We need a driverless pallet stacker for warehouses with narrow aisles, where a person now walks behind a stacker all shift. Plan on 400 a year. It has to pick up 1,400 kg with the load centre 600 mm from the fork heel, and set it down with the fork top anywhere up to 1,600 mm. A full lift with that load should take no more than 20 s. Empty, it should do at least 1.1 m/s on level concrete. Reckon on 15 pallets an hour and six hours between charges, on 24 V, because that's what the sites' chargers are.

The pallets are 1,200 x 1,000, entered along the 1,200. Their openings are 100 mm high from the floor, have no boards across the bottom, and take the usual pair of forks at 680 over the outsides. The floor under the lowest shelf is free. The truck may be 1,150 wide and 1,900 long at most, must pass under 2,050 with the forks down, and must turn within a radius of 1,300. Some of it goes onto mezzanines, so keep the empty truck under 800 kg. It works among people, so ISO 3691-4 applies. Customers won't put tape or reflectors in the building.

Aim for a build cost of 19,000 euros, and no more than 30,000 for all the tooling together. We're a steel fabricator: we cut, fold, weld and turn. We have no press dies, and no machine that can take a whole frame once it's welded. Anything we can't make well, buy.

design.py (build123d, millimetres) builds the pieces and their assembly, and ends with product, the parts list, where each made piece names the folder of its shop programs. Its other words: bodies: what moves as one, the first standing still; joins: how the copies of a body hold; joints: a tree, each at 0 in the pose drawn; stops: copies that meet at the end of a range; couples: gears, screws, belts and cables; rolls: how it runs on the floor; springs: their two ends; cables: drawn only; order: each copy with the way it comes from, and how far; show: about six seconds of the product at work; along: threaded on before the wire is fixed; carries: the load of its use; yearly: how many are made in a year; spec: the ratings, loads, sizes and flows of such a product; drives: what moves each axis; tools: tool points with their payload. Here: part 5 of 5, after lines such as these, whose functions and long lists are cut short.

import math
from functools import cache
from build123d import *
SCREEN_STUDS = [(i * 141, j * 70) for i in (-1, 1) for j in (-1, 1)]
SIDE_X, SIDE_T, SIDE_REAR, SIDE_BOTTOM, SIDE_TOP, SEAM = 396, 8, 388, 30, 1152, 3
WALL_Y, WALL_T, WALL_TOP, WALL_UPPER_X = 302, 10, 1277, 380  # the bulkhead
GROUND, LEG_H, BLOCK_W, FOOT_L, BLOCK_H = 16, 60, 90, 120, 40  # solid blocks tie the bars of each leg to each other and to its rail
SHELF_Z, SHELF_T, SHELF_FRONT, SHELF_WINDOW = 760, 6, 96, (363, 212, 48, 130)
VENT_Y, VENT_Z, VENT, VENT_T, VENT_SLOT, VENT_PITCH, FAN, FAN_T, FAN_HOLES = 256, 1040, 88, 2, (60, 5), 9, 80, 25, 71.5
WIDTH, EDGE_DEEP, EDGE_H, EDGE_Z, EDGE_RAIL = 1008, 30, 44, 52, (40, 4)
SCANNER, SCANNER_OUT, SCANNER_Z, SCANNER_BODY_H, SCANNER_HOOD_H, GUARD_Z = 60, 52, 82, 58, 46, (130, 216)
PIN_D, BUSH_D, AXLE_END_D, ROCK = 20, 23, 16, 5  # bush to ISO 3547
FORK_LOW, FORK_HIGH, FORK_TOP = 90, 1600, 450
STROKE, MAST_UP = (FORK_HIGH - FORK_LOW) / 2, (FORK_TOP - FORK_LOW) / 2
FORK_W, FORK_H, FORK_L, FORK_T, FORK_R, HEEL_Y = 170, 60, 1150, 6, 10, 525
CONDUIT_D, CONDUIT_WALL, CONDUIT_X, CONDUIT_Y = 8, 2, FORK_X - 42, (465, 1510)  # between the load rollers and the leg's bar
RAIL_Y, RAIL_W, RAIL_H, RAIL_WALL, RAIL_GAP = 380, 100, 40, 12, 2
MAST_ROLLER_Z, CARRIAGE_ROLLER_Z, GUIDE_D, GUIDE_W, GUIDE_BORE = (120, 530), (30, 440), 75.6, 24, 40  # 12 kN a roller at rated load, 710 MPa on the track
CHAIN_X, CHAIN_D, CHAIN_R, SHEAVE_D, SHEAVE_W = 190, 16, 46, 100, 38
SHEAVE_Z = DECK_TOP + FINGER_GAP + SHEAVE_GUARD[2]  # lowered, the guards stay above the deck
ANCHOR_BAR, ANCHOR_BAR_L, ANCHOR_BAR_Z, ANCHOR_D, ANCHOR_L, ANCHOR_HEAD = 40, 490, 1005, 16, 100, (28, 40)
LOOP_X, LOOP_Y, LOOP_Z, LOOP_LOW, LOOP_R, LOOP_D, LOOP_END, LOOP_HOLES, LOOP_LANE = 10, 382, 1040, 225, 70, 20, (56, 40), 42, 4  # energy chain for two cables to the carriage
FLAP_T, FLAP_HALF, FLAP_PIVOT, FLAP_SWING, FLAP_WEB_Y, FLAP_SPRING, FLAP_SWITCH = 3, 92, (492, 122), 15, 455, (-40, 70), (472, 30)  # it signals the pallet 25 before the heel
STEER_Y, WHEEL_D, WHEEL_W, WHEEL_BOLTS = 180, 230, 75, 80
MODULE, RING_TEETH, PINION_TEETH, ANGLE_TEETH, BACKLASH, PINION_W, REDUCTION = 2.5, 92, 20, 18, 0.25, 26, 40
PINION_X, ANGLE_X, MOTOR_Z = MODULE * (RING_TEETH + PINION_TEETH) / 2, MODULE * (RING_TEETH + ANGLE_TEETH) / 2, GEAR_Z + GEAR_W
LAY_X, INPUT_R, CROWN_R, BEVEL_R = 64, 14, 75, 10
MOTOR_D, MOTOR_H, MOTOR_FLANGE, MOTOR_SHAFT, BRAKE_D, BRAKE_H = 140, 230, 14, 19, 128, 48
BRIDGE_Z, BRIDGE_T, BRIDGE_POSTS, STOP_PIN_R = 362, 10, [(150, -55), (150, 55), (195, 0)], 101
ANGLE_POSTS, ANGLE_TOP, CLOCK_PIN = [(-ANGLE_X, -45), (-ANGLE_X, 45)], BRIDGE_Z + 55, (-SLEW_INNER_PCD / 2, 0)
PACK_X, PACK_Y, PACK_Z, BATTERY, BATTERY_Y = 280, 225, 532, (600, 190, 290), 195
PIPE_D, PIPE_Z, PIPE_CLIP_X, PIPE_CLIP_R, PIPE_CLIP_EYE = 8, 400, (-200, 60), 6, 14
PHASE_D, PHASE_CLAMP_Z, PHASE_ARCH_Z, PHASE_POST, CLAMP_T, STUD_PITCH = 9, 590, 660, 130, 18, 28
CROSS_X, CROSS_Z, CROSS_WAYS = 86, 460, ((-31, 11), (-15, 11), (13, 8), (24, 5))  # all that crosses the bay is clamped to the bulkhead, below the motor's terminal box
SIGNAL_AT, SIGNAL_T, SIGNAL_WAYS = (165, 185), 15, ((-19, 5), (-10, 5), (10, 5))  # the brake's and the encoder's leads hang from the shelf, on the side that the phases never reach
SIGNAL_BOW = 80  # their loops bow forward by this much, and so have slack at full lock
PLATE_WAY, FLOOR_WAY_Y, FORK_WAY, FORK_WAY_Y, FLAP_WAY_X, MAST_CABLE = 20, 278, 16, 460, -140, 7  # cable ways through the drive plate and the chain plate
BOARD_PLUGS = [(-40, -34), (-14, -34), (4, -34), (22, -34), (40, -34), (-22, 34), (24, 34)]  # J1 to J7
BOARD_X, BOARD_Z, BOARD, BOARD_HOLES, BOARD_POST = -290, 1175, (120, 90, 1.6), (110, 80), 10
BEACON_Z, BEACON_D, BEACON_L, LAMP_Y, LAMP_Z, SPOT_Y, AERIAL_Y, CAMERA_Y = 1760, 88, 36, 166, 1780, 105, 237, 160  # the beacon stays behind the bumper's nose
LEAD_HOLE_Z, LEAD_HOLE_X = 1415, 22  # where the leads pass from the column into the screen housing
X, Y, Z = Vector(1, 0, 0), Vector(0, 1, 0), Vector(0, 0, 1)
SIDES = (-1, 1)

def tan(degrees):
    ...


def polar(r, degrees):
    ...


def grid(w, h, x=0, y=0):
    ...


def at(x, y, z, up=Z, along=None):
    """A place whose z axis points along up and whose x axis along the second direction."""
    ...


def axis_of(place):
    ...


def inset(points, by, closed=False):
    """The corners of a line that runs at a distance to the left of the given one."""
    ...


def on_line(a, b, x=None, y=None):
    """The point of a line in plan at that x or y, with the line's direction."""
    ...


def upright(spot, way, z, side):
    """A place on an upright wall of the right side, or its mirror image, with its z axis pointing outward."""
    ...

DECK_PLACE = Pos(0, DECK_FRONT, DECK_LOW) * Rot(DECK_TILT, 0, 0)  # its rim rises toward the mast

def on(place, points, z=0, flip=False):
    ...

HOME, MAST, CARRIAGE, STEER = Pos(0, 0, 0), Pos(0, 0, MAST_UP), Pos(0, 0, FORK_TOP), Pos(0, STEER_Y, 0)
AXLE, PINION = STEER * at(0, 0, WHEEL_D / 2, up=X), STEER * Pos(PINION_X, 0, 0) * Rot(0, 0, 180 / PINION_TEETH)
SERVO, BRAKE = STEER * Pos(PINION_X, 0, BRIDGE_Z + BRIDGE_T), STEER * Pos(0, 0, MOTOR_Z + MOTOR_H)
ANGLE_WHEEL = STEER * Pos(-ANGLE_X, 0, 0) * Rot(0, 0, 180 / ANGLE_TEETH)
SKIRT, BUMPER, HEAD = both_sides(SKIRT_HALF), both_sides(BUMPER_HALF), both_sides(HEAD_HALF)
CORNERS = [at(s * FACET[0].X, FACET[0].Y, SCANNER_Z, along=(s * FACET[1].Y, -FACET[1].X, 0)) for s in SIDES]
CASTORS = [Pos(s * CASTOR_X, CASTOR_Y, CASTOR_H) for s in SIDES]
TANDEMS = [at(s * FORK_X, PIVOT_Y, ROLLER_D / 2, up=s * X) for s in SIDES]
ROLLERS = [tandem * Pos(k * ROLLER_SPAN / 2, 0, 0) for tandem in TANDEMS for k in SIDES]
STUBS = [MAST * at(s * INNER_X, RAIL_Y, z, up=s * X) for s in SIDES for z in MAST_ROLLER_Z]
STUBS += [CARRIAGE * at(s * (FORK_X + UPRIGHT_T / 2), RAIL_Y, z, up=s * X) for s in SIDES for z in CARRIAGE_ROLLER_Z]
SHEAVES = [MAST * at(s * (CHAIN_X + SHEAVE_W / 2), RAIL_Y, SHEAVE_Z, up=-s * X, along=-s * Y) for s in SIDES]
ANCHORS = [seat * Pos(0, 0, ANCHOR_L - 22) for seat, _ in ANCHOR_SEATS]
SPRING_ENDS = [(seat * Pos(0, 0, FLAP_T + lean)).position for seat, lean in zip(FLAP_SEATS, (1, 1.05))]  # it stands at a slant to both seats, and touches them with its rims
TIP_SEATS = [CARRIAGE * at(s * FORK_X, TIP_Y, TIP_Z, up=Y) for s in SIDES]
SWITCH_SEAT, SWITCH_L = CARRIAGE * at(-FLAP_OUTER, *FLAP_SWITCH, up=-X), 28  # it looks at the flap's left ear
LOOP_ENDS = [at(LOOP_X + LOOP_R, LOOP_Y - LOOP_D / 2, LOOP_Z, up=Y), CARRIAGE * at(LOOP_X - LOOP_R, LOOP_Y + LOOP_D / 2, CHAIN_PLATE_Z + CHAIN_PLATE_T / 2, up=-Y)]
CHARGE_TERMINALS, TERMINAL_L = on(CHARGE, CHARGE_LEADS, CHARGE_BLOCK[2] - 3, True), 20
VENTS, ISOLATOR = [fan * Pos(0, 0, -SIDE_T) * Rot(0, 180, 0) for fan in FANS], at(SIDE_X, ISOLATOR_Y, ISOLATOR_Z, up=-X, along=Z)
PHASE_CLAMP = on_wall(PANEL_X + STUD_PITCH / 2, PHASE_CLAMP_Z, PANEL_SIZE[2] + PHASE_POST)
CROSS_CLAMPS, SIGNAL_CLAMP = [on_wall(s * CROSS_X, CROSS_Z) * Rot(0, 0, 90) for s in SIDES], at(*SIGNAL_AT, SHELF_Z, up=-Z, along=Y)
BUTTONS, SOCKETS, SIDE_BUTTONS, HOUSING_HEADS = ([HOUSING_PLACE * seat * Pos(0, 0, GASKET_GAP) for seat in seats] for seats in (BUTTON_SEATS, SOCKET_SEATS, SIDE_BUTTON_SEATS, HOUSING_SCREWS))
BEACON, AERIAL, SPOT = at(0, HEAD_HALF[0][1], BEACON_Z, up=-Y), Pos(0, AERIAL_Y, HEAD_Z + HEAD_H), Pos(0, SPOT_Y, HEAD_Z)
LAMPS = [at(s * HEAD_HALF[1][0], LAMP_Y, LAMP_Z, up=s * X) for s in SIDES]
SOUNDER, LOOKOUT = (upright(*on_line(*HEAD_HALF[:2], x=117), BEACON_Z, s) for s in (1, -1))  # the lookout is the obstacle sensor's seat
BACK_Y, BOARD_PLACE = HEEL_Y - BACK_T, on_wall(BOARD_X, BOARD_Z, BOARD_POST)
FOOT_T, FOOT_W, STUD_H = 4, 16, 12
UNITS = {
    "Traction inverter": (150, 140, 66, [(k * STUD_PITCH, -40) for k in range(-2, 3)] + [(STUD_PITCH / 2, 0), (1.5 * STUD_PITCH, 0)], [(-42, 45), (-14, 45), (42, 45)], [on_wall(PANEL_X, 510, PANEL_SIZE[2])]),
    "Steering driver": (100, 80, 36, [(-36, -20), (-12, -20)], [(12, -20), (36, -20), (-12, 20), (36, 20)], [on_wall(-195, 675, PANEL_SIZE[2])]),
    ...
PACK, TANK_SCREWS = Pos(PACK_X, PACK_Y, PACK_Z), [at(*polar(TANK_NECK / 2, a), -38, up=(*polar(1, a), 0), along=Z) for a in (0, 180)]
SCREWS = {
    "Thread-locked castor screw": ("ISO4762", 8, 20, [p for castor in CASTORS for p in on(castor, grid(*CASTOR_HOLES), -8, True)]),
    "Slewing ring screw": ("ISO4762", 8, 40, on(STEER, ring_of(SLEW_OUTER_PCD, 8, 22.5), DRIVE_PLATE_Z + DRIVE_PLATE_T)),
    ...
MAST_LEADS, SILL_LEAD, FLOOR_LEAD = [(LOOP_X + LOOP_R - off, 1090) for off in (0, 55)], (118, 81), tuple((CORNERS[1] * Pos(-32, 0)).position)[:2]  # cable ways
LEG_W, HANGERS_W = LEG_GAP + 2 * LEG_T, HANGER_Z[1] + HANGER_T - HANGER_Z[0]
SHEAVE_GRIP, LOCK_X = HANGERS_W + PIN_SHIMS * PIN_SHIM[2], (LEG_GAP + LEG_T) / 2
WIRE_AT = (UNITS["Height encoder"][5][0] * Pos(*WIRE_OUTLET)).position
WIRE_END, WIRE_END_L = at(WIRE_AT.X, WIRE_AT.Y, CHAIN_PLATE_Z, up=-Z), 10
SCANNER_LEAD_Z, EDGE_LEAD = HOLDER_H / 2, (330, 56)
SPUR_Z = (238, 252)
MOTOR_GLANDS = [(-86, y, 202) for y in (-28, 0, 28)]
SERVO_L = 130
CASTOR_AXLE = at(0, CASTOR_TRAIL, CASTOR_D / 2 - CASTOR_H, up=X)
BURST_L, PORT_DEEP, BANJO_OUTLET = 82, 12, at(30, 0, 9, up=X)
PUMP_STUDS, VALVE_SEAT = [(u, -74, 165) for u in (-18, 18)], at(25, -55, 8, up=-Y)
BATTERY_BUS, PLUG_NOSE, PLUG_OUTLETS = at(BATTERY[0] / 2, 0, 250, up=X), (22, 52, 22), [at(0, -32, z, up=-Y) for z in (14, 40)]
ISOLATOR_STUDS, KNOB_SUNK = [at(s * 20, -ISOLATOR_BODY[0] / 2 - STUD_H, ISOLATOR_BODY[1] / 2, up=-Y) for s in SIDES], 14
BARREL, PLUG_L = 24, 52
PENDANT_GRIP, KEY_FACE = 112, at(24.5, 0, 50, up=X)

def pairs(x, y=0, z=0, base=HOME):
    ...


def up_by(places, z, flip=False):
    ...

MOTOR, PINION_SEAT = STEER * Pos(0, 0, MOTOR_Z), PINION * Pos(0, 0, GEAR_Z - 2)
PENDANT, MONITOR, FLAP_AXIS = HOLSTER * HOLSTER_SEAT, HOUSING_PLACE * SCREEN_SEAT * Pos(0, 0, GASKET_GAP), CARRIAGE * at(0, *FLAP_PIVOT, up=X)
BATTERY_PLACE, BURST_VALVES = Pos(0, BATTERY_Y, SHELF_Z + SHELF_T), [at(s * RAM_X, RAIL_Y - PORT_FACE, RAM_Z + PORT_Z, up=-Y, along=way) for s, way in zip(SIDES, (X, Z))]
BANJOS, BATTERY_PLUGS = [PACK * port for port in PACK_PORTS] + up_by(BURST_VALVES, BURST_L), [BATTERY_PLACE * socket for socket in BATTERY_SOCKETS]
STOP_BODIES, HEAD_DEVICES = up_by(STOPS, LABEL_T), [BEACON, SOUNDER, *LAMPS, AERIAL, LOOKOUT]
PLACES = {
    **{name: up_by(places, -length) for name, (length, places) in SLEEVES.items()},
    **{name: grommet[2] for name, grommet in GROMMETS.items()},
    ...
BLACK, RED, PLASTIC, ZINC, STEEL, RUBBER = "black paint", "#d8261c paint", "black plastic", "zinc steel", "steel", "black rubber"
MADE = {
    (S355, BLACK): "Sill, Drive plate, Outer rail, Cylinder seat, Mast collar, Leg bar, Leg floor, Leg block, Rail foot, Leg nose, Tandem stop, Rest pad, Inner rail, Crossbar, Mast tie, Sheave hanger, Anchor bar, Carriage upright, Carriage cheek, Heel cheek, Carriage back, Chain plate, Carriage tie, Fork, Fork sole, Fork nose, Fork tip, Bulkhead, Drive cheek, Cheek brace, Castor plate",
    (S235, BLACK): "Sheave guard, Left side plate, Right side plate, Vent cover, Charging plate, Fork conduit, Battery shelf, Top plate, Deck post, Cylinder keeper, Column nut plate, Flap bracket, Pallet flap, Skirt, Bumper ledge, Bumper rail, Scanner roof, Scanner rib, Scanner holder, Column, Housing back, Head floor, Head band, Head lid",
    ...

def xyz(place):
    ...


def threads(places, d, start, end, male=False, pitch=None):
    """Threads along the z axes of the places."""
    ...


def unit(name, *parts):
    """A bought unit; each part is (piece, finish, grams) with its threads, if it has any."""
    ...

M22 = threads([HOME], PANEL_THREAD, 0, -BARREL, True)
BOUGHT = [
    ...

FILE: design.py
    unit("12.1 inch panel-mount touch monitor 24 V 14 W", ("Monitor", PLASTIC, 1700, threads(on(HOME, SCREEN_STUDS), 4, 0, -10, True)), ("Monitor glass", "#8fb6f2 plastic", 250)),
    unit("flat amber LED beacon 24 V 3 W", ("Beacon base", "chrome", 100, M22), ("Beacon lens", "#f08a12 plastic", 60)),
    unit("LED marker lamp 24 V 2 W", ("Marker lamp", PLASTIC, 45, M22), ("Marker lens", "white plastic", 30)),
    unit("voice sounder 24 V 5 W", ("Sounder", PLASTIC, 110, M22)),
    unit("wide-angle 3D obstacle sensor 24 V 5 W, 120 degrees, 3 m, powered over its network lead", ("Obstacle sensor", BLACK, 200, M22)),
    unit("stub aerial 2.4 and 5 GHz", ("Aerial", "grey plastic", 70, M22)),
    unit("blue LED spot lamp 24 V 6 W", ("Spot lamp", BLACK, 260, threads([HOME], 8, 0, 14, True)), ("Spot lens", "#2050ff plastic", 15)),
]
PIECES = {name: {"folder": name.lower().replace(" ", "_"), "material": material, "finish": finish} for (material, finish), names in MADE.items() for name in names.split(", ")}
PIECES.update({name: entry for entries in BOUGHT for name, entry in entries.items()})


def copies(names, *numbers):
    """The copies of those pieces: all of them, or those with the given numbers."""
    return [f"{name}-{k}" for name in names.split(", ") for k in numbers or range(1, len(PLACES[name]) + 1)]


def place_of(copy):
    name, number = copy.rsplit("-", 1)
    return PLACES[name][int(number) - 1]


def joined(how, first, second, *numbers):
    """Joins the copies of two pieces in turn, the fewer shared evenly among the more."""
    a, b = copies(first, *numbers), [second] if "-" in second else copies(second, *numbers)
    return [[copy, b[k * len(b) // len(a)], how] for k, copy in enumerate(a)]


# ---- Bodies and joints
ON_STUB = "Stub axle, Guide roller inner, Side roller shim, Side roller holder"
BODIES = {
    "frame": ["Sill-1"],
    "steered drive": copies("Slewing inner ring, Gearbox case, Clocking pin, Steering hub, Hub screw, Ring gear, Stop pin, Motor stator, Motor screw, Brake body, Brake screw, Motor encoder, Encoder screw"),
    "wheel": copies("Gearbox output, Drive wheel, Drive tyre, Thread-locked wheel screw"),
    "lay shaft": copies("Gearbox lay shaft"),
    "traction rotor": copies("Gearbox input, Motor rotor, Brake disc"),
    "pinion": copies("Reducer output, Pinion key, Steering pinion, Pinion washer, Thread-locked pinion screw"),
    "servo rotor": copies("Servo rotor"),
    "angle wheel": copies("Angle wheel"),
    "inner mast": copies("Inner rail, Crossbar, Mast tie, Sheave hanger, Sheave guard, Sheave pin, Sheave shim, Sheave circlip, Short spacer, Sheave bearing inner, Cylinder rod, Rod screw") + copies(ON_STUB, 1, 2, 3, 4),
    "carriage": copies("Carriage upright, Carriage cheek, Heel cheek, Carriage back, Chain plate, Carriage tie, Fork, Fork sole, Fork nose, Fork tip, Fork conduit, Flap bracket, Thread-locked bracket screw, Flap pin, Flap clip, Flap spring")
    + copies("Tip sensor, Flap sensor, Sensor nut, Pallet camera, Carriage switch, Tip box, Carriage unit screw, Wire end, Carriage grommet")
    + copies(ON_STUB + ", Anchor nut", 5, 6, 7, 8) + copies("Chain anchor, Chain pin, Chain pin clip, Loop screw", 3, 4) + ["Loop end-2", "Spring seat-1"],
    "flap": ["Pallet flap-1", "Spring seat-2"],
    **{f"sheave {k}": copies("Sheave, Sheave bearing outer, Bore circlip", k) for k in (1, 2)},
    **{f"guide roller {k}": copies("Guide roller outer", k) for k in range(1, 9)},
    **{f"side roller {k}": copies("Side roller", k) for k in range(1, 9)},
    **{f"tandem {k}": copies("Tandem link, Pivot bush, Roller axle, Roller bearings", 2 * k - 1, 2 * k) for k in (1, 2)},
    **{f"load roller {k}": copies("Roller hub, Roller tyre", k) for k in range(1, 5)},
    **{f"castor fork {k}": copies("Castor fork", k) for k in (1, 2)},
    **{f"castor wheel {k}": copies("Castor wheel", k) for k in (1, 2)},
}


def joint(name, base, body, place, kind="hinge", **more):
    return {"name": name, "type": kind, "on": base, "moves": body, "at": xyz(place), "axis": xyz(axis_of(place)), **more}


LIFT_RANGE, STEER_RANGE, SPUR_RATIO, BEVEL_RATIO = [-MAST_UP, STROKE - MAST_UP], 90, (LAY_X - INPUT_R) / INPUT_R, CROWN_R / BEVEL_R
JOINTS = [
    joint("steering", "frame", "steered drive", STEER, range=[-STEER_RANGE, STEER_RANGE]),  # the driver ends the turn here, and the stop pin meets the bridge 7 degrees further
    joint("traction", "steered drive", "wheel", AXLE),
    joint("lift", "frame", "inner mast", PLACES["Crossbar"][0], "slide", range=LIFT_RANGE),
    joint("forks", "inner mast", "carriage", CARRIAGE * Pos(0, RAIL_Y, CARRIAGE_ROLLER_Z[0]), "slide", range=LIFT_RANGE),
    joint("lay shaft", "steered drive", "lay shaft", PLACES["Gearbox lay shaft"][0] * Pos(0, 0, SPUR_Z[0])),
    joint("traction rotor", "steered drive", "traction rotor", MOTOR),
    joint("pinion", "frame", "pinion", PINION_SEAT),
    joint("servo rotor", "frame", "servo rotor", PLACES["Servo rotor"][0]),
    joint("angle wheel", "frame", "angle wheel", ANGLE_WHEEL * Pos(0, 0, BRIDGE_Z)),
    joint("pallet flap", "carriage", "flap", FLAP_AXIS, range=[-FLAP_SWING, 0]),
    *(joint(f"sheave {k}", "inner mast", f"sheave {k}", p) for k, p in enumerate(SHEAVES, 1)),
    *(joint(f"guide roller {k}", "inner mast" if k < 5 else "carriage", f"guide roller {k}", p) for k, p in enumerate(STUBS, 1)),
    *(joint(f"side roller {k}", "inner mast" if k < 5 else "carriage", f"side roller {k}", p) for k, p in enumerate(PLACES["Side roller"], 1)),
    *(joint(f"tandem {k}", "frame", f"tandem {k}", p, range=[-ROCK, ROCK], holds_by="load") for k, p in enumerate(TANDEMS, 1)),
    *(joint(f"load roller {k}", f"tandem {(k + 1) // 2}", f"load roller {k}", p) for k, p in enumerate(ROLLERS, 1)),
    *(joint(f"castor swivel {k}", "frame", f"castor fork {k}", p) for k, p in enumerate(CASTORS, 1)),
    *(joint(f"castor wheel {k}", f"castor fork {k}", f"castor wheel {k}", p * CASTOR_AXLE) for k, p in enumerate(CASTORS, 1)),
]
STOPS_LIST = [
    *({"joint": "lift", "at": end, "between": ["Cylinder rod-1", "Cylinder barrel-1"]} for end in LIFT_RANGE),
    {"joint": "lift", "at": LIFT_RANGE[0], "between": ["Fork-1", "Rest pad-1"]},
    {"joint": "pallet flap", "at": 0, "between": ["Pallet flap-1", "Carriage back-1"]},
    {"joint": "pallet flap", "at": -FLAP_SWING, "between": ["Pallet flap-1", "Flap bracket-1"]},
    *({"joint": f"tandem {k}", "at": s * ROCK, "between": [f"Tandem link-{3 * k - 2}", f"Tandem stop-{2 * k}"]} for k in (1, 2) for s in SIDES),
]
COUPLES = [
    {"follows": "forks", "drive": "lift", "ratio": 1, "cable": True},
    {"follows": "pinion", "drive": "steering", "ratio": -RING_TEETH / PINION_TEETH, "between": ["Steering pinion-1", "Ring gear-1"]},
    {"follows": "angle wheel", "drive": "steering", "ratio": -RING_TEETH / ANGLE_TEETH, "between": ["Angle wheel-1", "Ring gear-1"]},
    {"follows": "servo rotor", "drive": "pinion", "ratio": REDUCTION, "between": ["Servo rotor-1", "Reducer output-1"], "unit": True},
    {"follows": "lay shaft", "drive": "traction", "ratio": -BEVEL_RATIO, "between": ["Gearbox lay shaft-1", "Gearbox output-1"], "unit": True},
    {"follows": "traction rotor", "drive": "lay shaft", "ratio": -SPUR_RATIO, "between": ["Gearbox input-1", "Gearbox lay shaft-1"], "unit": True},
]
WELDS = [("Leg bar", "Leg floor"), ("Leg bar", "Leg block"), ("Leg bar", "Leg nose"), ("Tandem stop", "Leg bar"), ("Rest pad", "Leg bar"), ("Outer rail", "Rail foot"), ("Castor plate", "Drive cheek"), ("Cheek brace", "Drive cheek"),
         *((name, "Bulkhead") for name in ("Leg bar", "Left side plate", "Right side plate", "Drive cheek", "Cheek brace", "Castor plate", "Battery shelf", "Top plate", "Cylinder seat", "Mast collar")),
         ("Cylinder seat", "Outer rail"), ("Mast collar", "Outer rail"), ("Sheave hanger", "Crossbar"), ("Sheave guard", "Sheave hanger"), ("Inner rail", "Crossbar"), ("Inner rail", "Mast tie"),
         *((name, "Carriage back") for name in ("Carriage upright", "Chain plate", "Fork", "Carriage cheek", "Heel cheek")), ("Carriage upright", "Chain plate"), ("Carriage upright", "Carriage tie"), ("Heel cheek", "Chain plate"),
         ("Fork sole", "Carriage upright"), *((name, "Fork") for name in ("Carriage upright", "Carriage cheek", "Heel cheek", "Fork nose", "Fork tip", "Fork conduit")), ("Fork tip", "Fork nose"),
         ("Bumper ledge", "Skirt"), ("Bumper rail", "Bumper ledge"), ("Scanner roof", "Skirt"), ("Scanner rib", "Skirt"), ("Scanner holder", "Skirt"), ("Deck post", "Top plate"), ("Cover nut", "Top plate"), ("Column nut plate", "Column"), ("Head floor", "Column"), ("Head band", "Head floor")]
JOINS = [
    *(join for pair in WELDS for join in joined("weld", *pair)),
    *joined("weld", "Leg bar", "Sill-1", 2, 3),
    *([f"{name}-{k}", f"Leg bar-{3 * k - 2}", "weld"] for k in (1, 2) for name in ("Rail foot", "Outer rail")),
    *([plate, f"{name}-{min(k, len(PLACES[name]))}", "weld"] for k, plate in enumerate(("Left side plate-1", "Right side plate-1"), 1) for name in ("Rail foot", "Castor plate", "Cheek brace", "Battery shelf", "Cylinder seat", "Mast collar")),
    *([f"Stub axle-{k}", f"{'Inner rail' if k < 5 else 'Carriage upright'}-{(k - 1) // 2 % 2 + 1}", "weld"] for k in range(1, 9)),
    *([f"Roller axle-{2 * k + i}", f"Tandem link-{2 * k + j}", "press"] for k in (0, 1) for i in (1, 2) for j in (1, 2)),
    *(join for pair in (("Pivot bush", "Tandem link"), ("Guide roller inner", "Stub axle"), ("Side roller holder", "Stub axle"), ("Stop pin", "Ring gear"), ("Cheek pin", "Drive cheek-1"), ("Clocking pin", "Gearbox case"), ("Sheave bearing outer", "Sheave")) for join in joined("press", *pair)),
    *joined("press", "Lug insert", "Cover lug"),  # melted in, and held by their knurls
    *joined("press", "Battery plug", "Battery"),  # held by their contact springs
    *([f"Pivot lock pin-{k}", f"Leg bar-{3 * k - 2}", "press"] for k in (1, 2)),
    ["Spring seat-1", "Flap bracket-1", "press"], ["Spring seat-2", "Pallet flap-1", "press"],  # these and the next are clinched, so the sheet flows into their grooves
    *(join for pair in (("Housing nut", "Housing back"), ("Lid nut", "Head lid"), ("Head stud", "Head floor")) for join in joined("press", *pair)),
    *(join for pair in (("Sheave circlip", "Sheave pin"), ("Bore circlip", "Sheave"), ("Flap clip", "Flap pin"), ("Chain pin clip", "Chain pin")) for join in joined("snap", *pair)),
    *(join for pair in (("Cover lug", "Front cover"), ("Camera window", "Head lid")) for join in joined("glue", *pair)),
    *joined("glue", "Safety edge", "Bumper rail"),
    ["Hand control-1", "Holster-1", "rests"],
]


# ---- Order of assembly
def put(what, way=None, travel=0, *onward):
    """One step; with further moves, the way out of its place move by move."""
    step = {"put": what if isinstance(what, list) else [what] if what[0] == "@" or "-" in what else copies(what)}
    if onward:
        return {**step, "path": [xyz(way * travel), *(xyz(move) for move in onward)]}
    return {**step, "from": xyz(way), "travel": travel} if way else step


def axial(names, travel, *numbers):
    """Steps that bring those copies in along their own z axes, one for each direction; with several names, the parts of a unit."""
    ways = {}
    for copy in copies(names, *numbers):
        key = (tuple(xyz(axis_of(place_of(copy)) * math.copysign(1, travel))), copy.rsplit("-", 1)[1] if ", " in names else 0)
        ways.setdefault(key, []).append(copy)
    return [put(found, Vector(way), abs(travel)) for (way, _), found in ways.items()]


def screws(name, *numbers):
    return axial(name, SCREWS[name][2] + 5, *numbers)


def group(name, *steps):
    return {"group": name, "steps": list(steps)}


def tandem(k):
    first, second, way = 2 * k - 1, 2 * k, axis_of(TANDEMS[k - 1])
    return [group(f"link {second}", put(f"Tandem link-{second}"), put(f"Pivot bush-{second}", way, 15)),
            group(f"tandem {k}", put(f"Tandem link-{first}"), put(f"Pivot bush-{first}", way, 15), *axial("Roller axle", 20, first, second), *axial("Roller bearings, Roller hub, Roller tyre", 90, first, second), put(f"@link {second}", way, 20)),
            put(f"@tandem {k}", -Z, 90)]


def leg(k):
    return group(f"leg {k}", put(f"Leg floor-{k}"), put(f"Leg block-{k}", Z, 20), put(f"Leg bar-{2 * k - 1}", -X, 20), put(f"Leg bar-{2 * k}", X, 20), put(f"Leg nose-{k}", Y, 130), put(copies("Tandem stop, Rest pad", 2 * k - 1, 2 * k), Z, 30))


def guide_rollers(*numbers):
    return [*axial("Guide roller inner, Guide roller outer", 35, *numbers), *axial("Side roller shim", 35, *numbers), *(put(copies("Side roller holder, Side roller", k), axis_of(STUBS[k - 1]), 35) for k in numbers)]


def sheave(k):
    way = axis_of(SHEAVES[k - 1])
    return group(f"sheave {k}", put(f"Sheave-{k}"), *axial("Sheave bearing inner, Sheave bearing outer", -40, k), put(f"Bore circlip-{k}", -way, 12), put(f"Short spacer-{2 * k - 1}", -way, 15), put(f"Short spacer-{2 * k}", way, 15))


def devices(names, *numbers):
    return axial(names, BARREL + 8, *numbers)


def panel_nuts(*numbers):
    return axial("Panel nut", BARREL, *numbers)


FRONT = -Y * 400
ORDER = [  # each weldment is jig-welded, finished and coated before anything is fitted to it; chains, pipes and cables go in before the covers, and have no steps
    put("Sill"), leg(1), leg(2), put("@leg 1", -X, 30), put("@leg 2", X, 30), put("Rail foot-1", -X, 30), put("Rail foot-2", X, 30),
    put("Bulkhead", -Y, 50), put("Outer rail", Z, 50), put("Cylinder seat-1", -X, 100), put("Cylinder seat-2", X, 100), put("Left side plate", -X, 50), put("Right side plate", X, 50),
    put("Mast collar", Z, 180), put("Drive cheek", -Y, 300), put("Castor plate", -Y, 300), put("Cheek brace", -Y, 300), put("Battery shelf", -Y, 300), group("top", put("Top plate"), *axial("Cover nut", 10), put("Deck post", Z, 20)), put("@top", Z, 60),
    *axial("Bulkhead grommet", 15), *axial("Charging grommet", 15), put("Cheek pin", Z, 20), *axial("Pipe clip", 20), *screws("Clip screw"),
    *axial("Cross clamp", 20), *screws("Cross clamp screw"), *axial("Signal clamp", 20), *screws("Signal clamp screw"),
    *tandem(1), *tandem(2), *axial("Pivot pin", LEG_W + 10), put("Pivot lock pin", Z, LEG_H),
    *(put(copies("Castor mount, Castor fork, Castor wheel", k), -Z, 200) for k in (1, 2)), *screws("Thread-locked castor screw"),
    group("ring gear", put("Ring gear"), put("Stop pin", Z, 30)),
    group("steering gear", put("Reducer case, Reducer output, Servo stator, Servo rotor"), put("Steering bridge", -Z, 50), *screws("Reducer screw"), put("Pinion key", Vector(*polar(1, 180 / PINION_TEETH)), 12), put("Steering pinion", -Z, 35), put("Pinion washer", -Z, 10), *screws("Thread-locked pinion screw")),
    # The drive is stacked on the bench from above, and slid in from the front as one module; it comes out the same way
    group("drive", put("Gearbox case, Gearbox input, Gearbox lay shaft, Gearbox output"), put("Drive wheel, Drive tyre", -X, 70), *screws("Thread-locked wheel screw"), put("Clocking pin", Z, 20),
          put("Slewing outer ring, Slewing inner ring", Z, 60), put("Drive plate", Z, 60), *screws("Slewing ring screw"), *axial("Floor grommet", 25), put("Steering hub", Z, 40), *screws("Hub screw"), put("@ring gear", Z, 30),
          put("Bridge post", Z, 10), put("@steering gear", Z, 50), put("Angle encoder, Angle wheel", Z, 50), *screws("Bridge screw"),
          put("Motor stator, Motor rotor", Z, 100), *screws("Motor screw"), put("Brake body, Brake disc", Z, 72), *screws("Brake screw"), put("Motor encoder", Z, 25), *screws("Encoder screw")),
    put("@drive", Z, 15, FRONT), *(put(copies("Drive plate screw", 2 * k + 1, 2 * k + 2), Z, 45, s * X * 100, FRONT) for k, s in enumerate(SIDES)),
    put("Height encoder, Rear scanner", Z, 20), *screws("Height encoder screw"), *screws("Rear scanner screw"),
    *(group(f"anchor {k}", put(f"Chain anchor-{k}"), *axial("Chain pin", -35, k), *axial("Chain pin clip", 10, k), put(f"Anchor nut-{2 * k - 1}", -Z, 80)) for k in range(1, 5)),
    group("flap", put("Pallet flap"), *axial("Spring seat", -15, 2)),
    group("pallet switch", put("Flap bracket"), *axial("Spring seat", -15, 1), *axial("Flap sensor", 10), *axial("Sensor nut", 35, 5), put("Flap spring", Y, 15), put("@flap", Y, 80), put("Flap pin", X, 210), *axial("Flap clip", 10)),
    *(group(f"fork {k}", put(f"Fork-{k}"), put(f"Fork conduit-{k}", -Z, 70), put(f"Fork nose-{k}", Y, 20), put(f"Fork tip-{k}", Z, 20)) for k in (1, 2)),
    group("carriage", put("Carriage back"), put("Chain plate", -Y, 30), put("Carriage upright", -Y, 60), put("Carriage tie", Z, 70), put("Fork sole", -Z, 20), put("@fork 1", Y, 600), put("@fork 2", Y, 600),
          put("Heel cheek", -Y, 100), put("Carriage cheek-1", -X, 20), put("Carriage cheek-2", X, 20), *axial("Stub axle", 15, 5, 6, 7, 8), *guide_rollers(5, 6, 7, 8),
          put(copies("Sensor nut", 1, 3), -Z, 40), put("Tip sensor", Y, 60), put(copies("Sensor nut", 2, 4), Y, 15), put("@pallet switch", -Y, 100), *screws("Thread-locked bracket screw"),
          put("Carriage switch, Tip box, Pallet camera", -Y, 100), *screws("Carriage unit screw"), *axial("Loop end", 15, 2), *screws("Loop screw", 3, 4), *axial("Wire end", 15), *axial("Carriage grommet", 25),
          put("@anchor 3", Z, 70), put("@anchor 4", Z, 70), put(copies("Anchor nut", 6, 8), -Z, 60)),
    sheave(1), sheave(2), group("crosshead", put("Crossbar"), put("Sheave hanger", -Z, 30), put("Sheave guard", -Z, 30)),  # welded and reamed in line from both ends, before the rails close the way
    group("mast", put("@crosshead"), put("Inner rail", -Z, 30), put("Mast tie", -Y, 30), *axial("Stub axle", 15, 1, 2, 3, 4), *guide_rollers(1, 2, 3, 4),
          put("@sheave 1", Z, 20, Y * 150), put("@sheave 2", Z, 20, Y * 150), *axial("Sheave pin", -SHEAVE_GRIP - 6), *axial("Sheave shim", 12, 1, 2), *axial("Sheave shim", 12, 3, 4), *axial("Sheave circlip", 12), put("@carriage", -Z, 720)),
    *(group(f"cylinder {k}", put(copies("Cylinder barrel, Cylinder rod", k)), *axial("Burst valve", 15, k)) for k in (1, 2)), put("@cylinder 1", Y, 160), put("@cylinder 2", Y, 160),
    *screws("Cylinder screw"), put("Cylinder keeper", Y, 40), *screws("Keeper screw"), put("@mast", Z, 1120), *screws("Rod screw"),
    put("Anchor bar", Y, 200), *screws("Anchor bar screw"), put("@anchor 1", Z, 85, Y * 200), put("@anchor 2", Z, 85, Y * 200), put(copies("Anchor nut", 2, 4), -Z, 25, Y * 300),
    put("Isolator, Isolator knob", -X, 15, FRONT), *screws("Isolator screw"),
    group("power pack", put("Power pack"), put("Oil tank", -Z, 30), *screws("Tank screw")), put("@power pack", -Y, 300), *screws("Power pack screw"), put("Lowering valve", -Y, 60), *axial("Pipe banjo", 15),
    group("drivers", put("Driver panel"), put("Traction inverter, Steering driver", -Y, 30), *screws("Driver screw"), *axial("Clamp post", 15), *axial("Phase clamp", 15), *screws("Clamp screw")),
    put("@drivers", -Y, 300), *screws("Panel screw"),
    put("Main contactor, Main fuse, Precharge relay, Computer, Safety controller", -Y, 300), *screws("Unit screw"), *axial("Board post", 20), put("IO board", -Y, 250), *screws("Board screw"),
    put("Converter, Terminal block", -Z, 50, FRONT), *screws("Top unit screw"),
    *axial("Cable gland", 15), *axial("Loop post", 15), *axial("Loop end", 15, 1), *screws("Loop screw", 1, 2), *axial("Fan", 40), *axial("Vent cover", 10), *screws("Fan screw"),
    put("Battery", -Y, 400), put("Battery screw", Z, 45, FRONT), *axial("Battery plug", 30),
    put("Charging plate", -X, 30), *screws("Charging plate screw"), *screws("Blanking screw"), put("Charging block", -X, 30), *axial("Block sleeve", 45), *screws("Charging block screw"),
    *(group(f"bar {k}", put(f"Charging bar-{k}"), *axial("Charging terminal", 10, k)) for k in (1, 2)), put("@bar 1", -X, 30), put("@bar 2", -X, 30), *screws("Charging bar screw"), put("Holster", -X, 30), *screws("Holster screw"),
    group("skirt", put("Skirt"), put("Bumper ledge", -Z, 50), put("Bumper rail", -Z, 60), *(put(f"{name}-{k}", Plane(corner).x_dir, 80) for k, corner in enumerate(CORNERS, 1) for name in ("Scanner holder", "Scanner rib", "Scanner roof")),
          *axial("Scanner grommet", 20), *axial("Edge grommet", 20), put("Safety edge", -Z, 60), *(put(copies("Scanner body, Scanner hood", k), Plane(corner).x_dir, 80) for k, corner in enumerate(CORNERS, 1)), *screws("Scanner screw")),
    put("@skirt", -Y, 400), *axial("Skirt front washer", 10), *screws("Skirt front screw"), put("Skirt shim", Y, 80), *axial("Skirt side washer", 10), *screws("Skirt side screw"),
    group("deck", put("Deck"), *axial("Stop label", 10), *devices("Stop button, Stop mushroom"), *panel_nuts(1, 2)), put("@deck", Z, 120), *axial("Deck sleeve", 10), *axial("Deck washer", 10), *screws("Deck screw"),
    group("floor", put("Head floor"), *axial("Head stud", -15)),
    group("lid", put("Head lid"), *axial("Lid nut", 10), put("Camera window", -Z, 40), *devices("Aerial"), *panel_nuts(14)),
    group("head", put("Column"), put("Column nut plate", -Z, 140), put("@floor", Z, 20), put("Head band", -Y, 280), *devices("Beacon base, Beacon lens"), *devices("Sounder"), *devices("Obstacle sensor"), *devices("Marker lamp, Marker lens"), *panel_nuts(10, 11, 12, 13, 15), *screws("Beacon screw"),
          *axial("Head grommet", 20), put("Spot lamp, Spot lens", -Z, 25), put("Spot nut", Z, 110), put("Lamp box, Radio, Navigation camera", Z, 110), put("Head unit nut", Z, 15), put("@lid", Z, 50), *screws("Lid screw")),
    put("@head", Z, 220), *screws("Column screw"), group("back", put("Housing back"), *axial("Housing nut", 10)), put("@back", -Y, 60), *screws("Back plate screw"), *axial("Column grommet", 20),
    group("screen", put("Screen housing"), *axial("Monitor gasket", 10), *axial("Panel gasket", 10), *axial("Socket gasket", 10), *axial("Monitor, Monitor glass", 50), *axial("Monitor nut", 20), *(step for names in ("Key switch, Key", "Mode switch, Mode knob", "Pause button, Pause cap", "Start button, Start cap", "Reset button, Reset cap", "Halt button, Halt cap", "Call button, Call cap", "Socket") for step in devices(names)), *panel_nuts(*range(3, 10)),
          *screws("Socket screw"), *axial("Socket nut", 10)),
    put("@screen", -Y, 40, Z * 6, X * 500), *axial("Sealing washer", 10), *screws("Housing screw"), *axial("Hand control plug", 30), *axial("Socket cap", 30), put("Hand control, Hand control keys, Hand control stop, Hand control start", axis_of(PENDANT), 130),
    *(group(f"lug {k}", put(f"Cover lug-{k}"), *axial("Lug insert", 12, k)) for k in range(1, 7)),
    group("cover", put("Front cover"), *(put(f"@lug {k}", X if k < 4 else -X, 40) for k in range(1, 7))), put("@cover", -Plane(DECK_PLACE).y_dir, 400), *axial("Cover sleeve", 10), *axial("Cover washer", 10), *screws("Cover screw"),
    *axial("Lug sleeve", 15), *axial("Lug washer", 10), *screws("Lug screw"),
]


BEND = 3.7  # radius of the bends, in diameters


def lead(d, finish, start, *route, body="frame", radius=None):
    """A cable from a terminal by way of corners to the last terminal. A corner gives the coordinates that change; a name moves on to that body."""
    spots, bodies = [start.position], [body]
    for step in route:
        if isinstance(step, str):
            body = step
            continue
        last = spots[-1]
        if step is route[-1] and isinstance(step, Location) and (step.position - last).cross(axis_of(step)).length > 0.01:  # square up to the terminal
            spots.append(step.position + axis_of(step) * (last - step.position).dot(axis_of(step)))
            bodies.append(body)
        spots.append(step.position if isinstance(step, Location) else Vector(step.get("x", last.X), step.get("y", last.Y), step.get("z", last.Z)))
        bodies.append(body)
    ways = [(b - a).normalized() for a, b in zip(spots, spots[1:])]
    through = [[bodies[0], xyz(spots[0]), xyz(ways[0])]]
    for on_body, spot, a, b in zip(bodies[1:], spots[1:], ways, ways[1:]):
        reach = (radius or BEND * d) * tan(a.get_angle(b) / 2)
        for point, way in ((spot - a * reach, a), (spot + b * reach, b)):
            if (point - Vector(*through[-1][1])).length > 0.1:
                through.append([on_body, xyz(point), xyz(way)])
    return {"d": d, "finish": finish, "through": through + [[bodies[-1], xyz(spots[-1]), xyz(ways[-1])]]}


def coiled(cable, first, last, r=12, pitch=15):
    """The same cable, wound round its own line between two of its points."""
    points = cable["through"]
    line = Edge.make_spline([Vector(*p[1]) for p in points[first:last + 1]], tangents=[Vector(*p[2]) for p in points[first:last + 1]])
    count, turns, side = 4 * round(line.length / pitch), [], Y
    for k in range(6, count - 5):
        way = line % (k / count)
        side = (side - way * side.dot(way)).normalized()
        out = side.rotate(Axis((0, 0, 0), way), 90 * k)
        turns.append(["frame", xyz(line @ (k / count) + out * r), xyz((way.cross(out) * r + way * (pitch / math.tau)).normalized())])
    return {**cable, "through": points[:first + 1] + turns + points[last:]}


def port(name, k):
    """A unit's terminal: first its studs, then its plugs."""
    _, _, deep, studs, plugs, places = UNITS[name]
    return places[0] * Pos(*(studs + plugs)[k], deep + STUD_H)


def rear(device, off=0, by=BARREL):
    return device * Pos(off, 0, -by) * Rot(180, 0, 0)


def ahead(terminal, by):
    return terminal * Pos(0, 0, by)


def over_sheave(d, finish, x, start, end):
    """Up behind the bulkhead, over a sheave of the inner mast and down to the carriage."""
    top = MAST_UP + SHEAVE_Z
    arc = [["inner mast", xyz((x, RAIL_Y - polar(CHAIN_R, a)[0], top + polar(CHAIN_R, a)[1])), xyz((0, polar(1, a)[1], polar(1, a)[0]))] for a in range(0, 181, 45)]
    rise = lead(d, finish, start, at(x, RAIL_Y - CHAIN_R, top, up=-Z))["through"][:-1]
    fall = lead(d, finish, at(x, RAIL_Y + CHAIN_R, top, up=-Z), end, body="carriage")["through"][1:]
    return {"d": d, "finish": finish, "through": rise + arc + fall}


def by_loop(d, finish, y, before, after):
    """Down from the bulkhead, round a hanging loop that rises with the inner mast, and up to the carriage."""
    low = MAST_UP + LOOP_LOW
    arc = [["inner mast", xyz((LOOP_X + polar(LOOP_R, a)[0], y, low - polar(LOOP_R, a)[1])), xyz((-polar(1, a)[1], 0, -polar(1, a)[0]))] for a in range(0, 181, 45)]
    fall = lead(d, finish, *before, at(LOOP_X + LOOP_R, y, low))["through"][:-1]
    rise = lead(d, finish, at(LOOP_X - LOOP_R, y, low), *after, body="carriage")["through"][1:]
    return {"d": d, "finish": finish, "through": fall + arc + rise}


def phase(k):
    """From the inverter up through the clamp, and in a free arch down into the motor's terminal box."""
    gland = (MOTOR * Pos(*MOTOR_GLANDS[k])).position
    rise = lead(PHASE_D, PHASE, INVERTER[2 + k], to(y=PHASE_CLAMP.position.Y - CLAMP_T / 2), to(z=PHASE_ARCH_Z))
    near, far = Vector(*rise["through"][-1][1]), Vector(gland.X, gland.Y, PHASE_ARCH_Z)
    crown = ["frame", xyz((near + far) / 2 + Z * (far - near).length / 2), xyz((far - near).normalized())]
    return {**rise, "through": [*rise["through"], crown, *(["steered drive", xyz(spot), xyz(-Z)] for spot in (far, gland))]}


def lug(stud, way, r=4):
    """A ring lug that leaves a stud sideways."""
    return stud * at(*(way * r - Z * 4), up=way)


def loom(k, x):
    """From a plug of the safety controller down in front of it and over the battery to x; each row and column of plugs has its own lane."""
    row, column = divmod(k, 5)
    return GUARD[k], to(y=153 + 7 * row), to(z=1090 + 8 * abs(column - 2)), to(x=x)


def across(k, x):
    """The corner at x of a lead that runs through the cross clamps."""
    return to(x=x, y=WALL_Y - CLAMP_T / 2, z=CROSS_Z + CROSS_WAYS[k][0])


def hanging(k, terminal, *route):
    """Along the route and through the clamp under the shelf, then in a free loop that takes up the twist, down to a terminal near the steering axis."""
    way = SIGNAL_CLAMP * at(SIGNAL_WAYS[k][0], 0, SIGNAL_T / 2, up=Y)
    cable = lead(SIGNAL_WAYS[k][1], *route, to(x=way.position.X + 50, y=way.position.Y, z=UNDER_SHELF), to(x=way.position.X - 15))
    near, far = Vector(*cable["through"][-1][1]), ahead(terminal, 20).position
    crown = ["frame", xyz((near + far) / 2 - Y * SIGNAL_BOW), xyz((far - near).normalized())]
    return {**cable, "through": [*cable["through"], crown, *(["steered drive", xyz(spot), xyz(-Z)] for spot in (far, terminal))]}


to = dict
PLUS, MINUS, PHASE, SIGNAL, SAFE = "red rubber", RUBBER, "orange rubber", "grey rubber", "yellow rubber"

CHARGE_POLES, POWER_POLES = ([plug * outlet for outlet in PLUG_OUTLETS] for plug in BATTERY_PLUGS)
PUMP, BOARD_PORTS = [PACK * at(*p, up=-Y) for p in PUMP_STUDS], on(BOARD_PLACE, BOARD_PLUGS, BOARD[2])
BARS, SWITCH_POLES, PIPE_ENDS = up_by(CHARGE_TERMINALS, TERMINAL_L), [ISOLATOR * stud for stud in ISOLATOR_STUDS], [banjo * BANJO_OUTLET for banjo in BANJOS]
EYES = [corner * at(SCANNER_OUT - SCANNER / 2, 0, SCANNER_LEAD_Z, up=-X) for corner in CORNERS]
EDGE_END = rear(upright(*on_line(*inset(BUMPER, EDGE_DEEP)[3:5], x=EDGE_LEAD[0] + 2.5), EDGE_LEAD[1], 1), by=0)
FAN_PORTS, ENCODER_PORTS = pairs(SIDE_X - FAN_T / 2, VENT_Y + 15, VENT_Z + FAN / 2), on(BRAKE, grid(0, 20)[:2], BRAKE_H + 30)
INVERTER, STEERER, CONTACTOR, FUSE, PRECHARGE, CONVERTER, COMPUTER, GUARD, RADIO, BAY, LAMP_BOX, FORK_BOX, TIP_BOX = (
    [port(name, k) for k in range(len(UNITS[name][3] + UNITS[name][4]))]
    for name in ("Traction inverter", "Steering driver", "Main contactor", "Main fuse", "Precharge relay", "Converter", "Computer", "Safety controller", "Radio", "Terminal block", "Lamp box", "Carriage switch", "Tip box"))
MONITOR_PORT, SERVO_PORT = rear(MONITOR * Pos(LEAD_HOLE_X, -40), by=34), PLACES["Servo stator"][0] * at(0, 30, SERVO_L - 45, up=Y)
CONDUIT_Z, UNDER_SHELF = FORK_TOP - FORK_T - CONDUIT_D / 2, SHELF_Z - SIGNAL_T / 2
LOOP_MOUTHS = [Pos((end * Pos(0, 0, LOOP_D / 2)).position - Z * LOOP_END[1] / 2) for end in LOOP_ENDS]

# Rails:   battery 24 V 180 Ah -> battery plug -> isolator -> 250 A fuse -> main contactor -> inverter (200 A peak) and pump (150 A), in 35 mm2
#          Driving and lifting together are held to creep speed, so that fuse and contactor carry 240 A at most; charging bars -> charge plug, 60 A in 16 mm2
#          Precharge relay with 10 ohm across the main contactor: 2.6 A fill both drivers' links (20 mF) in 1 s, and the contactor closes only once the inverter reports less than 2 V across it
#          30 A control fuse -> isolated converter, 24 V 16 A, in 6 mm2, switched on by the key -> terminal block, with CAN -> computer, safety controller, IO board, drivers' logic, lamps and coils: 240 W at most
# Drives:  inverter -> traction motor U V W, and the first outlet of its encoder (5 V); its fused take-off -> steering driver, 50 A peak in 10 mm2 -> servo with encoder
#          IO board -> both fans; lamp box -> beacon, marker lamps, spot lamp, sounder, radio; and by way of the safety controller the pump contactor and the lowering valve
# Stop:    in: stop buttons, three scanners, both tip sensors, safety edge, enabling switch and stop of the hand control, mode switch, reset, and speed, steering angle and fork height from their own encoders
#          out, each on its own lead: safe torque off of inverter and steering driver, main contactor coil, precharge relay, brake coil (24 V 1.3 A), pump contactor, lowering valve
#          A stop brakes by the motor, watched, at 0.7 m/s2; then torque and contactor go off and the brake falls in. It holds 1.3 m/s, and 0.3 with the forks above 500 or in hand control
#          Forks first it allows 0.6 m/s only with the fork top between 300 and 500, where the rear scanner sees under carriage and pallet
#          With the fork top under 300 that scanner is muted: forks first it then holds 0.3 m/s (ISO 3691-4), stops in 65 mm, sounds its warning, and either tip sensor stops it
# Sensors: battery management, monitor and radio with navigation camera and obstacle sensor on the computer, which brakes for obstacles within 2 m at 1.3 m/s, and within less when slower; pallet camera and flap sensor -> carriage switch -> power and network cable; key and plain buttons on the IO board
#          tip sensors -> tip box -> their own cable in the energy chain -> safety controller
CABLES = [
    # Oil, in steel pipes 8 x 1
    lead(PIPE_D, ZINC, PIPE_ENDS[0], to(z=PIPE_Z), to(x=167), to(x=100, y=WALL_Y - PIPE_CLIP_R), to(x=-226), ahead(PIPE_ENDS[2], 70), PIPE_ENDS[2]),
    lead(PIPE_D, ZINC, PIPE_ENDS[1], to(z=480), ahead(PIPE_ENDS[3], 20), PIPE_ENDS[3]),
    # Power
    lead(11, PLUS, POWER_POLES[0], to(z=850), to(x=370, y=207, z=790), lug(SWITCH_POLES[1], X, 9)),
    lead(11, PLUS, SWITCH_POLES[0], to(y=135), to(x=310, y=100, z=725), to(x=192), ahead(FUSE[0], 60), FUSE[0]),
    lead(4, PLUS, FUSE[1], to(y=195), CONTACTOR[0]),
    lead(11, PLUS, CONTACTOR[2], to(y=112), PUMP[0], radius=35),
    lead(11, PLUS, lug(CONTACTOR[1], -Y), to(z=590), across(1, 150), across(1, -115), to(x=-175, y=220, z=424), lug(INVERTER[1], -Y)),
    lead(11, MINUS, POWER_POLES[1], to(z=850), to(x=350, y=155, z=780), lug(PUMP[1], X)),
    lead(11, MINUS, lug(PUMP[1], -Y), to(z=600), to(x=195), to(y=238, z=590), across(0, 170), across(0, -115), to(x=-175, y=220, z=408), lug(INVERTER[0], -Y)),
    lead(3, PLUS, lug(CONTACTOR[0], -X), to(x=120), ahead(PRECHARGE[1], 25), PRECHARGE[1]),
    lead(3, PLUS, lug(CONTACTOR[1], -X), to(x=120), ahead(PRECHARGE[0], 25), PRECHARGE[0]),
    lead(8, PLUS, BARS[1], to(x=-372), to(z=600), to(x=-345, y=210, z=780), ahead(CHARGE_POLES[0], 20), CHARGE_POLES[0], radius=25),
    lead(8, MINUS, BARS[0], to(x=-360), to(z=500), to(x=-350, y=190, z=760), to(z=780), ahead(CHARGE_POLES[1], 20), CHARGE_POLES[1]),
    lead(6, PLUS, INVERTER[5], to(y=190), to(x=-224, y=200, z=590), to(x=-231, z=620), STEERER[0]),
    lead(6, MINUS, INVERTER[6], to(y=190), to(x=-210, y=200, z=620), STEERER[1]),
    lead(5, PLUS, CONVERTER[3], to(z=1190), to(x=360, y=208), to(z=980), to(y=238, z=900), to(z=743), to(x=195, y=235), ahead(FUSE[2], 24), FUSE[2]),
    lead(5, MINUS, CONVERTER[2], to(z=1175), to(x=360, y=200), to(z=970), to(x=356, y=220, z=890), to(z=743), to(x=298, y=155), lug(PUMP[1], Y)),
    lead(7, MINUS, CONVERTER[0], to(z=1190), BAY[4]),
    # Drives
    *(phase(k) for k in range(3)),
    lead(8, PHASE, STEERER[3], to(y=215), to(z=540), across(2, -125), across(2, 128), ahead(SERVO_PORT, 45), SERVO_PORT),
    lead(5, SIGNAL, BAY[0], to(z=1120), to(x=-376, y=204), to(z=745), to(x=-320), to(x=-185, y=225, z=720), ahead(STEERER[5], 21), STEERER[5]),
    lead(5, SIGNAL, STEERER[2], to(y=225), to(x=-190, y=190, z=570), ahead(INVERTER[9], 15), INVERTER[9]),
    hanging(2, ENCODER_PORTS[1], SIGNAL, INVERTER[8], to(y=178), to(x=-170, z=545), to(x=-135, y=225), across(3, -112), across(3, 114), to(y=286, z=UNDER_SHELF), to(x=SIGNAL_AT[0] + 50)),
    lead(4, MINUS, BOARD_PORTS[2], to(y=240), to(x=-240, y=182, z=1192), GUARD[10]),  # lowering valve
    lead(4, MINUS, BOARD_PORTS[3], to(y=240), to(x=-235, y=182, z=1168), GUARD[15]),  # pump contactor
    # Control
    lead(7, SIGNAL, BAY[2], to(z=1144), ahead(GUARD[20], 28), GUARD[20]),
    lead(7, SIGNAL, BAY[1], to(z=1141), ahead(BOARD_PORTS[0], 60), BOARD_PORTS[0]),
    lead(7, SIGNAL, BAY[3], to(z=1125), to(x=COMPUTER[4].position.X), COMPUTER[4]),
    lead(5, SIGNAL, COMPUTER[5], to(y=205), to(x=338, y=BATTERY_Y, z=1100), ahead(BATTERY_PLACE * BATTERY_BUS, STUD_H)),
    lead(3, MINUS, BOARD_PORTS[1], to(y=270), to(z=1110), FAN_PORTS[0]),
    lead(3, MINUS, BOARD_PORTS[4], to(y=270), to(z=1070), to(x=330), to(x=350, z=1100), FAN_PORTS[1]),
    # Stop circuit: inputs
    lead(4, SAFE, GUARD[5], to(y=180), to(x=-230), to(x=-280, y=210, z=1250), ahead(rear(STOP_BODIES[0]), 30), rear(STOP_BODIES[0])),
    lead(4, SAFE, GUARD[9], to(y=180), to(x=240), to(x=290, y=220, z=1250), ahead(rear(STOP_BODIES[1]), 30), rear(STOP_BODIES[1])),
    lead(5, SAFE, *loom(1, -366), to(z=420), to(x=-FLOOR_LEAD[0], y=FLOOR_LEAD[1], z=300), to(z=SCANNER_Z + SCANNER_LEAD_Z), EYES[0]),
    lead(5, SAFE, *loom(4, 368), to(z=780), to(x=358, y=170, z=710), to(z=420), to(x=FLOOR_LEAD[0], y=FLOOR_LEAD[1], z=300), to(z=SCANNER_Z + SCANNER_LEAD_Z), EYES[1]),
    lead(4, SAFE, *loom(14, 368), to(z=780), to(x=358, y=178, z=710), to(z=400), to(x=370, y=130, z=300), to(z=240), to(x=358, y=94, z=150), to(z=EDGE_LEAD[1]), ahead(EDGE_END, 48), EDGE_END),
    lead(5, SAFE, *loom(21, -366), to(z=345), to(x=-200, y=255), to(x=-SILL_LEAD[0], y=FLOOR_WAY_Y), to(z=SILL_LEAD[1]), to(y=334), to(x=-80, y=341), to(x=-50, y=350, z=100), to(z=140), port("Rear scanner", 0)),
    lead(5, SAFE, *loom(23, 346), to(z=1040), to(y=268, z=920), to(z=790), to(x=372, z=745), to(x=384, y=294, z=735), to(z=340), to(x=160), to(x=SILL_LEAD[0], y=FLOOR_WAY_Y), to(z=SILL_LEAD[1]), to(y=RAIL_Y - 18), to(z=170), port("Height encoder", 0)),
    hanging(1, ENCODER_PORTS[0], SAFE, *loom(8, 346), to(z=1010), to(y=231, z=890), to(z=742)),
    lead(5, SAFE, *loom(6, -366), to(z=445), to(x=-300, y=STEER_Y), STEER * Pos(-ANGLE_X, 0, ANGLE_TOP)),
    # Stop circuit: outputs
    lead(4, SAFE, *loom(18, 346), to(z=1030), to(y=254, z=910), to(z=742), to(x=214), to(z=690), to(x=210, y=195, z=660), ahead(CONTACTOR[3], 25), CONTACTOR[3]),
    lead(4, SAFE, *loom(13, 346), to(z=1020), to(y=245, z=900), to(z=742), to(x=88), PRECHARGE[2]),
    lead(4, SAFE, *loom(11, -366), to(z=555), ahead(INVERTER[7], 30), INVERTER[7]),  # torque off
    lead(4, SAFE, *loom(16, -366), to(z=700), to(x=-300, y=225, z=695), STEERER[4]),  # torque off
    hanging(0, BRAKE * Pos(42, -12, BRAKE_H), SAFE, *loom(3, 346), to(z=1000), to(y=223, z=880), to(z=742)),
    lead(4, SAFE, *loom(19, 368), to(z=780), to(x=358, y=186, z=710), to(z=640), to(x=330, y=145, z=585), PACK * Pos(25, -85, 25)),  # lowering valve
    lead(4, SAFE, *loom(24, 368), to(z=780), to(x=345, y=185, z=730), to(x=335, y=PACK_Y - 53, z=682), PACK * at(32, -53, 150, up=X)),  # pump contactor
    # Up the column
    lead(7, SIGNAL, BOARD_PORTS[5], to(y=260), to(x=-210, z=1110), to(x=10, y=265, z=1120), to(z=1780), LAMP_BOX[6]),
    lead(5, SIGNAL, BOARD_PORTS[6], to(y=250), to(x=-200, z=1100), to(x=-30, y=275, z=1110), to(x=-20, y=275, z=1410), to(y=230), ahead(rear(BUTTONS[2]), 20), rear(BUTTONS[2])),
    lead(3, PLUS, rear(BUTTONS[0]), ahead(rear(BUTTONS[0]), 20), to(x=-20, y=230, z=1420), to(y=280), to(z=1125), to(x=-10, y=230), ahead(CONVERTER[1], 60), CONVERTER[1]),
    lead(6, MINUS, COMPUTER[2], to(y=200), to(x=110, z=1095), to(x=26, y=280, z=1120), to(z=1415), to(y=240), ahead(MONITOR_PORT, 20), MONITOR_PORT),
    lead(5, "blue rubber", COMPUTER[3], to(y=200), to(x=130, z=1090), to(x=50, y=280, z=1120), to(z=1500), to(x=-40, y=270, z=1700), to(z=1780), RADIO[1]),
    lead(5, SAFE, *loom(22, -40), to(y=282), to(x=-25, y=280, z=1420), to(y=230), ahead(rear(SOCKETS[0]), 70), rear(SOCKETS[0])),  # enabling switch, stop and CAN
    lead(4, SAFE, *loom(17, 0), to(y=276), to(z=1370), to(x=20, y=270, z=1410), to(y=230), ahead(rear(BUTTONS[4]), 20), rear(BUTTONS[4])),  # reset and mode
    lead(4, SAFE, rear(SOCKETS[0], 7), ahead(rear(SOCKETS[0], 7), 12), to(x=-60, y=210, z=1440), to(x=60), ahead(rear(SOCKETS[1]), 10), rear(SOCKETS[1])),
    lead(3, SAFE, rear(BUTTONS[4], -7), ahead(rear(BUTTONS[4], -7), 15), to(x=40, z=1370), to(x=10), ahead(rear(BUTTONS[1]), 12), rear(BUTTONS[1])),
    lead(3, SIGNAL, rear(BUTTONS[2], 7), ahead(rear(BUTTONS[2], 7), 14), ahead(rear(BUTTONS[3], -7), 14), rear(BUTTONS[3], -7)),
    lead(3, SIGNAL, rear(BUTTONS[2], -7), ahead(rear(BUTTONS[2], -7), 20), ahead(rear(BUTTONS[0], 7), 20), rear(BUTTONS[0], 7)),
    lead(3, SIGNAL, rear(BUTTONS[0], -7), ahead(rear(BUTTONS[0], -7), 10), ahead(rear(SIDE_BUTTONS[0]), 10), rear(SIDE_BUTTONS[0])),
    lead(3, SIGNAL, rear(BUTTONS[3], 7), ahead(rear(BUTTONS[3], 7), 20), to(x=120, y=210, z=1380), ahead(rear(SIDE_BUTTONS[1]), 10), rear(SIDE_BUTTONS[1])),
    # In the head
    lead(4, MINUS, LAMP_BOX[0], to(z=LAMP_Z), ahead(rear(LAMPS[1]), 20), rear(LAMPS[1])),
    lead(4, MINUS, LAMP_BOX[1], to(z=1800), to(y=120), ahead(rear(SOUNDER), 20), rear(SOUNDER)),
    lead(4, MINUS, LAMP_BOX[2], to(z=1790), to(x=50, y=110), ahead(rear(BEACON), 20), rear(BEACON)),
    lead(4, MINUS, LAMP_BOX[3], to(z=1770), to(x=60, y=190), to(x=45, y=SPOT_Y), SPOT * at(29, 0, -30, up=X)),
    lead(4, MINUS, LAMP_BOX[4], to(z=1800), to(x=-70, y=190), ahead(rear(LAMPS[0]), 20), rear(LAMPS[0])),
    lead(4, MINUS, LAMP_BOX[5], to(z=1770), RADIO[3]),
    lead(3, MINUS, RADIO[2], to(z=1770), rear(AERIAL)),
    lead(4, "blue rubber", RADIO[0], to(z=1785), port("Navigation camera", 0)),
    lead(4, "blue rubber", RADIO[4], to(z=1800), to(y=120), ahead(rear(LOOKOUT), 20), rear(LOOKOUT)),
    # On the carriage and along the forks
    lead(4, "blue rubber", FORK_BOX[2], to(y=440), port("Pallet camera", 0), body="carriage"),
    lead(3, SIGNAL, FORK_BOX[0], to(y=FORK_WAY_Y), to(z=680), to(x=FLAP_WAY_X, z=630), to(z=580), to(y=FLAP_SWITCH[0], z=500), ahead(SWITCH_SEAT, SWITCH_L), body="carriage"),
    lead(3, SAFE, TIP_BOX[1], to(y=450), to(z=640), to(x=-170), to(x=-CONDUIT_X, y=FORK_WAY_Y), to(z=520), to(y=429, z=460), to(z=CONDUIT_Z), to(y=1540), ahead(rear(TIP_SEATS[0], by=42), 26), rear(TIP_SEATS[0], by=42), body="carriage"),
    lead(3, SAFE, TIP_BOX[2], to(y=FORK_WAY_Y), to(x=CONDUIT_X, z=640), to(z=520), to(y=429, z=460), to(z=CONDUIT_Z), to(y=1540), ahead(rear(TIP_SEATS[1], by=42), 26), rear(TIP_SEATS[1], by=42), body="carriage"),
    by_loop(MAST_CABLE, MINUS, LOOP_Y - LOOP_LANE, [COMPUTER[0], to(y=193), to(x=MAST_LEADS[0][0], z=MAST_LEADS[0][1]), to(y=LOOP_Y - LOOP_LANE)], [to(z=660), to(x=FORK_BOX[1].position.X, y=390, z=700), FORK_BOX[1]]),
    by_loop(MAST_CABLE, SAFE, LOOP_Y + LOOP_LANE, [*loom(12, MAST_LEADS[1][0]), to(y=LOOP_Y + LOOP_LANE)], [to(z=665), to(x=-20, y=420, z=700), to(x=TIP_BOX[0].position.X), TIP_BOX[0]]),
    by_loop(LOOP_D, PLASTIC, LOOP_Y, [LOOP_MOUTHS[0]], [LOOP_MOUTHS[1]]),
    lead(1, STEEL, Pos(WIRE_AT) * Pos(0, 0, UNITS["Height encoder"][2] + STUD_H), "carriage", ahead(CARRIAGE * WIRE_END, WIRE_END_L)),  # draw wire
    *(over_sheave(CHAIN_D, "blackened steel", s * CHAIN_X, ahead(ANCHORS[k], ANCHOR_HEAD[1]), ahead(ANCHORS[k + 2], ANCHOR_HEAD[1])) for k, s in enumerate(SIDES)),
    coiled(lead(4, RUBBER, ahead(SOCKETS[0], PLUG_L), ahead(SOCKETS[0], 110), to(x=-408, y=200, z=1340), to(x=-421, z=1130), to(z=620), to(x=-455, y=290, z=620), ahead(rear(PENDANT, by=PENDANT_GRIP), 60), rear(PENDANT, by=PENDANT_GRIP), radius=40), 1, 10),
]

PAYLOAD, LOAD_CENTRE = 1400, 600
LOAD_AT = [0, HEEL_Y + LOAD_CENTRE, FORK_TOP]
product = {
    "name": "Slim driverless pallet stacker",
    "yearly": 400,
    "pieces": PIECES,
    "bodies": BODIES,
    "joins": JOINS,
    "joints": JOINTS,
    "stops": STOPS_LIST,
    "couples": COUPLES,
    "springs": [{"copy": "Flap spring-1", "from": ["carriage", xyz(SPRING_ENDS[0])], "to": ["flap", xyz(SPRING_ENDS[1])]}],
    "drives": [
        {"joint": "traction", "by": ["Motor stator-1", "Motor rotor-1"], "rated": 160, "peak": 330, "speed": 648, "brake": True},  # 1.3 m/s
        {"joint": "steering", "by": ["Servo stator-1", "Servo rotor-1"], "rated": 200, "peak": 320, "speed": 80},
        {"joint": "lift", "by": ["Cylinder barrel-1", "Cylinder rod-1"], "rated": 32000, "peak": 35600, "speed": 87, "brake": True},  # both cylinders together, at 175 and 195 bar; 58 mm/s laden; the check valve is the brake
    ],
    "tools": [{"on": "Fork-1", "at": LOAD_AT, "payload_kg": PAYLOAD}],  # the pallet lies on both forks
    "rolls": {"along": [0, 1, 0], "driven_by": "traction",
              "wheels": [["traction", "Drive tyre-1"], *([f"load roller {k}", f"Roller tyre-{k}"] for k in range(1, 5)), *([f"castor wheel {k}", f"Castor wheel-{k}"] for k in (1, 2))]},
    "carries": [{"on": copies("Fork"), "newtons": round(PAYLOAD * 9.81)}],
    "cables": CABLES,
    "order": ORDER,
    "show": [
        {"move": {"lift": LIFT_RANGE[0]}, "seconds": 0.8},
        {"move": {"traction": -300, "pallet flap": -FLAP_SWING}, "seconds": 1.2},
        {"move": {"lift": LIFT_RANGE[1]}, "seconds": 1.8},
        {"move": {"lift": 0, "traction": 0, "pallet flap": 0}, "seconds": 1.4},
        {"move": {"steering": STEER_RANGE}, "seconds": 0.7},
        {"move": {"steering": 0}, "seconds": 0.6},
    ],
    "spec": {"size": [WIDTH, 1675, None], "grams": 706000, "volts": 24, "run_hours": 6},
}
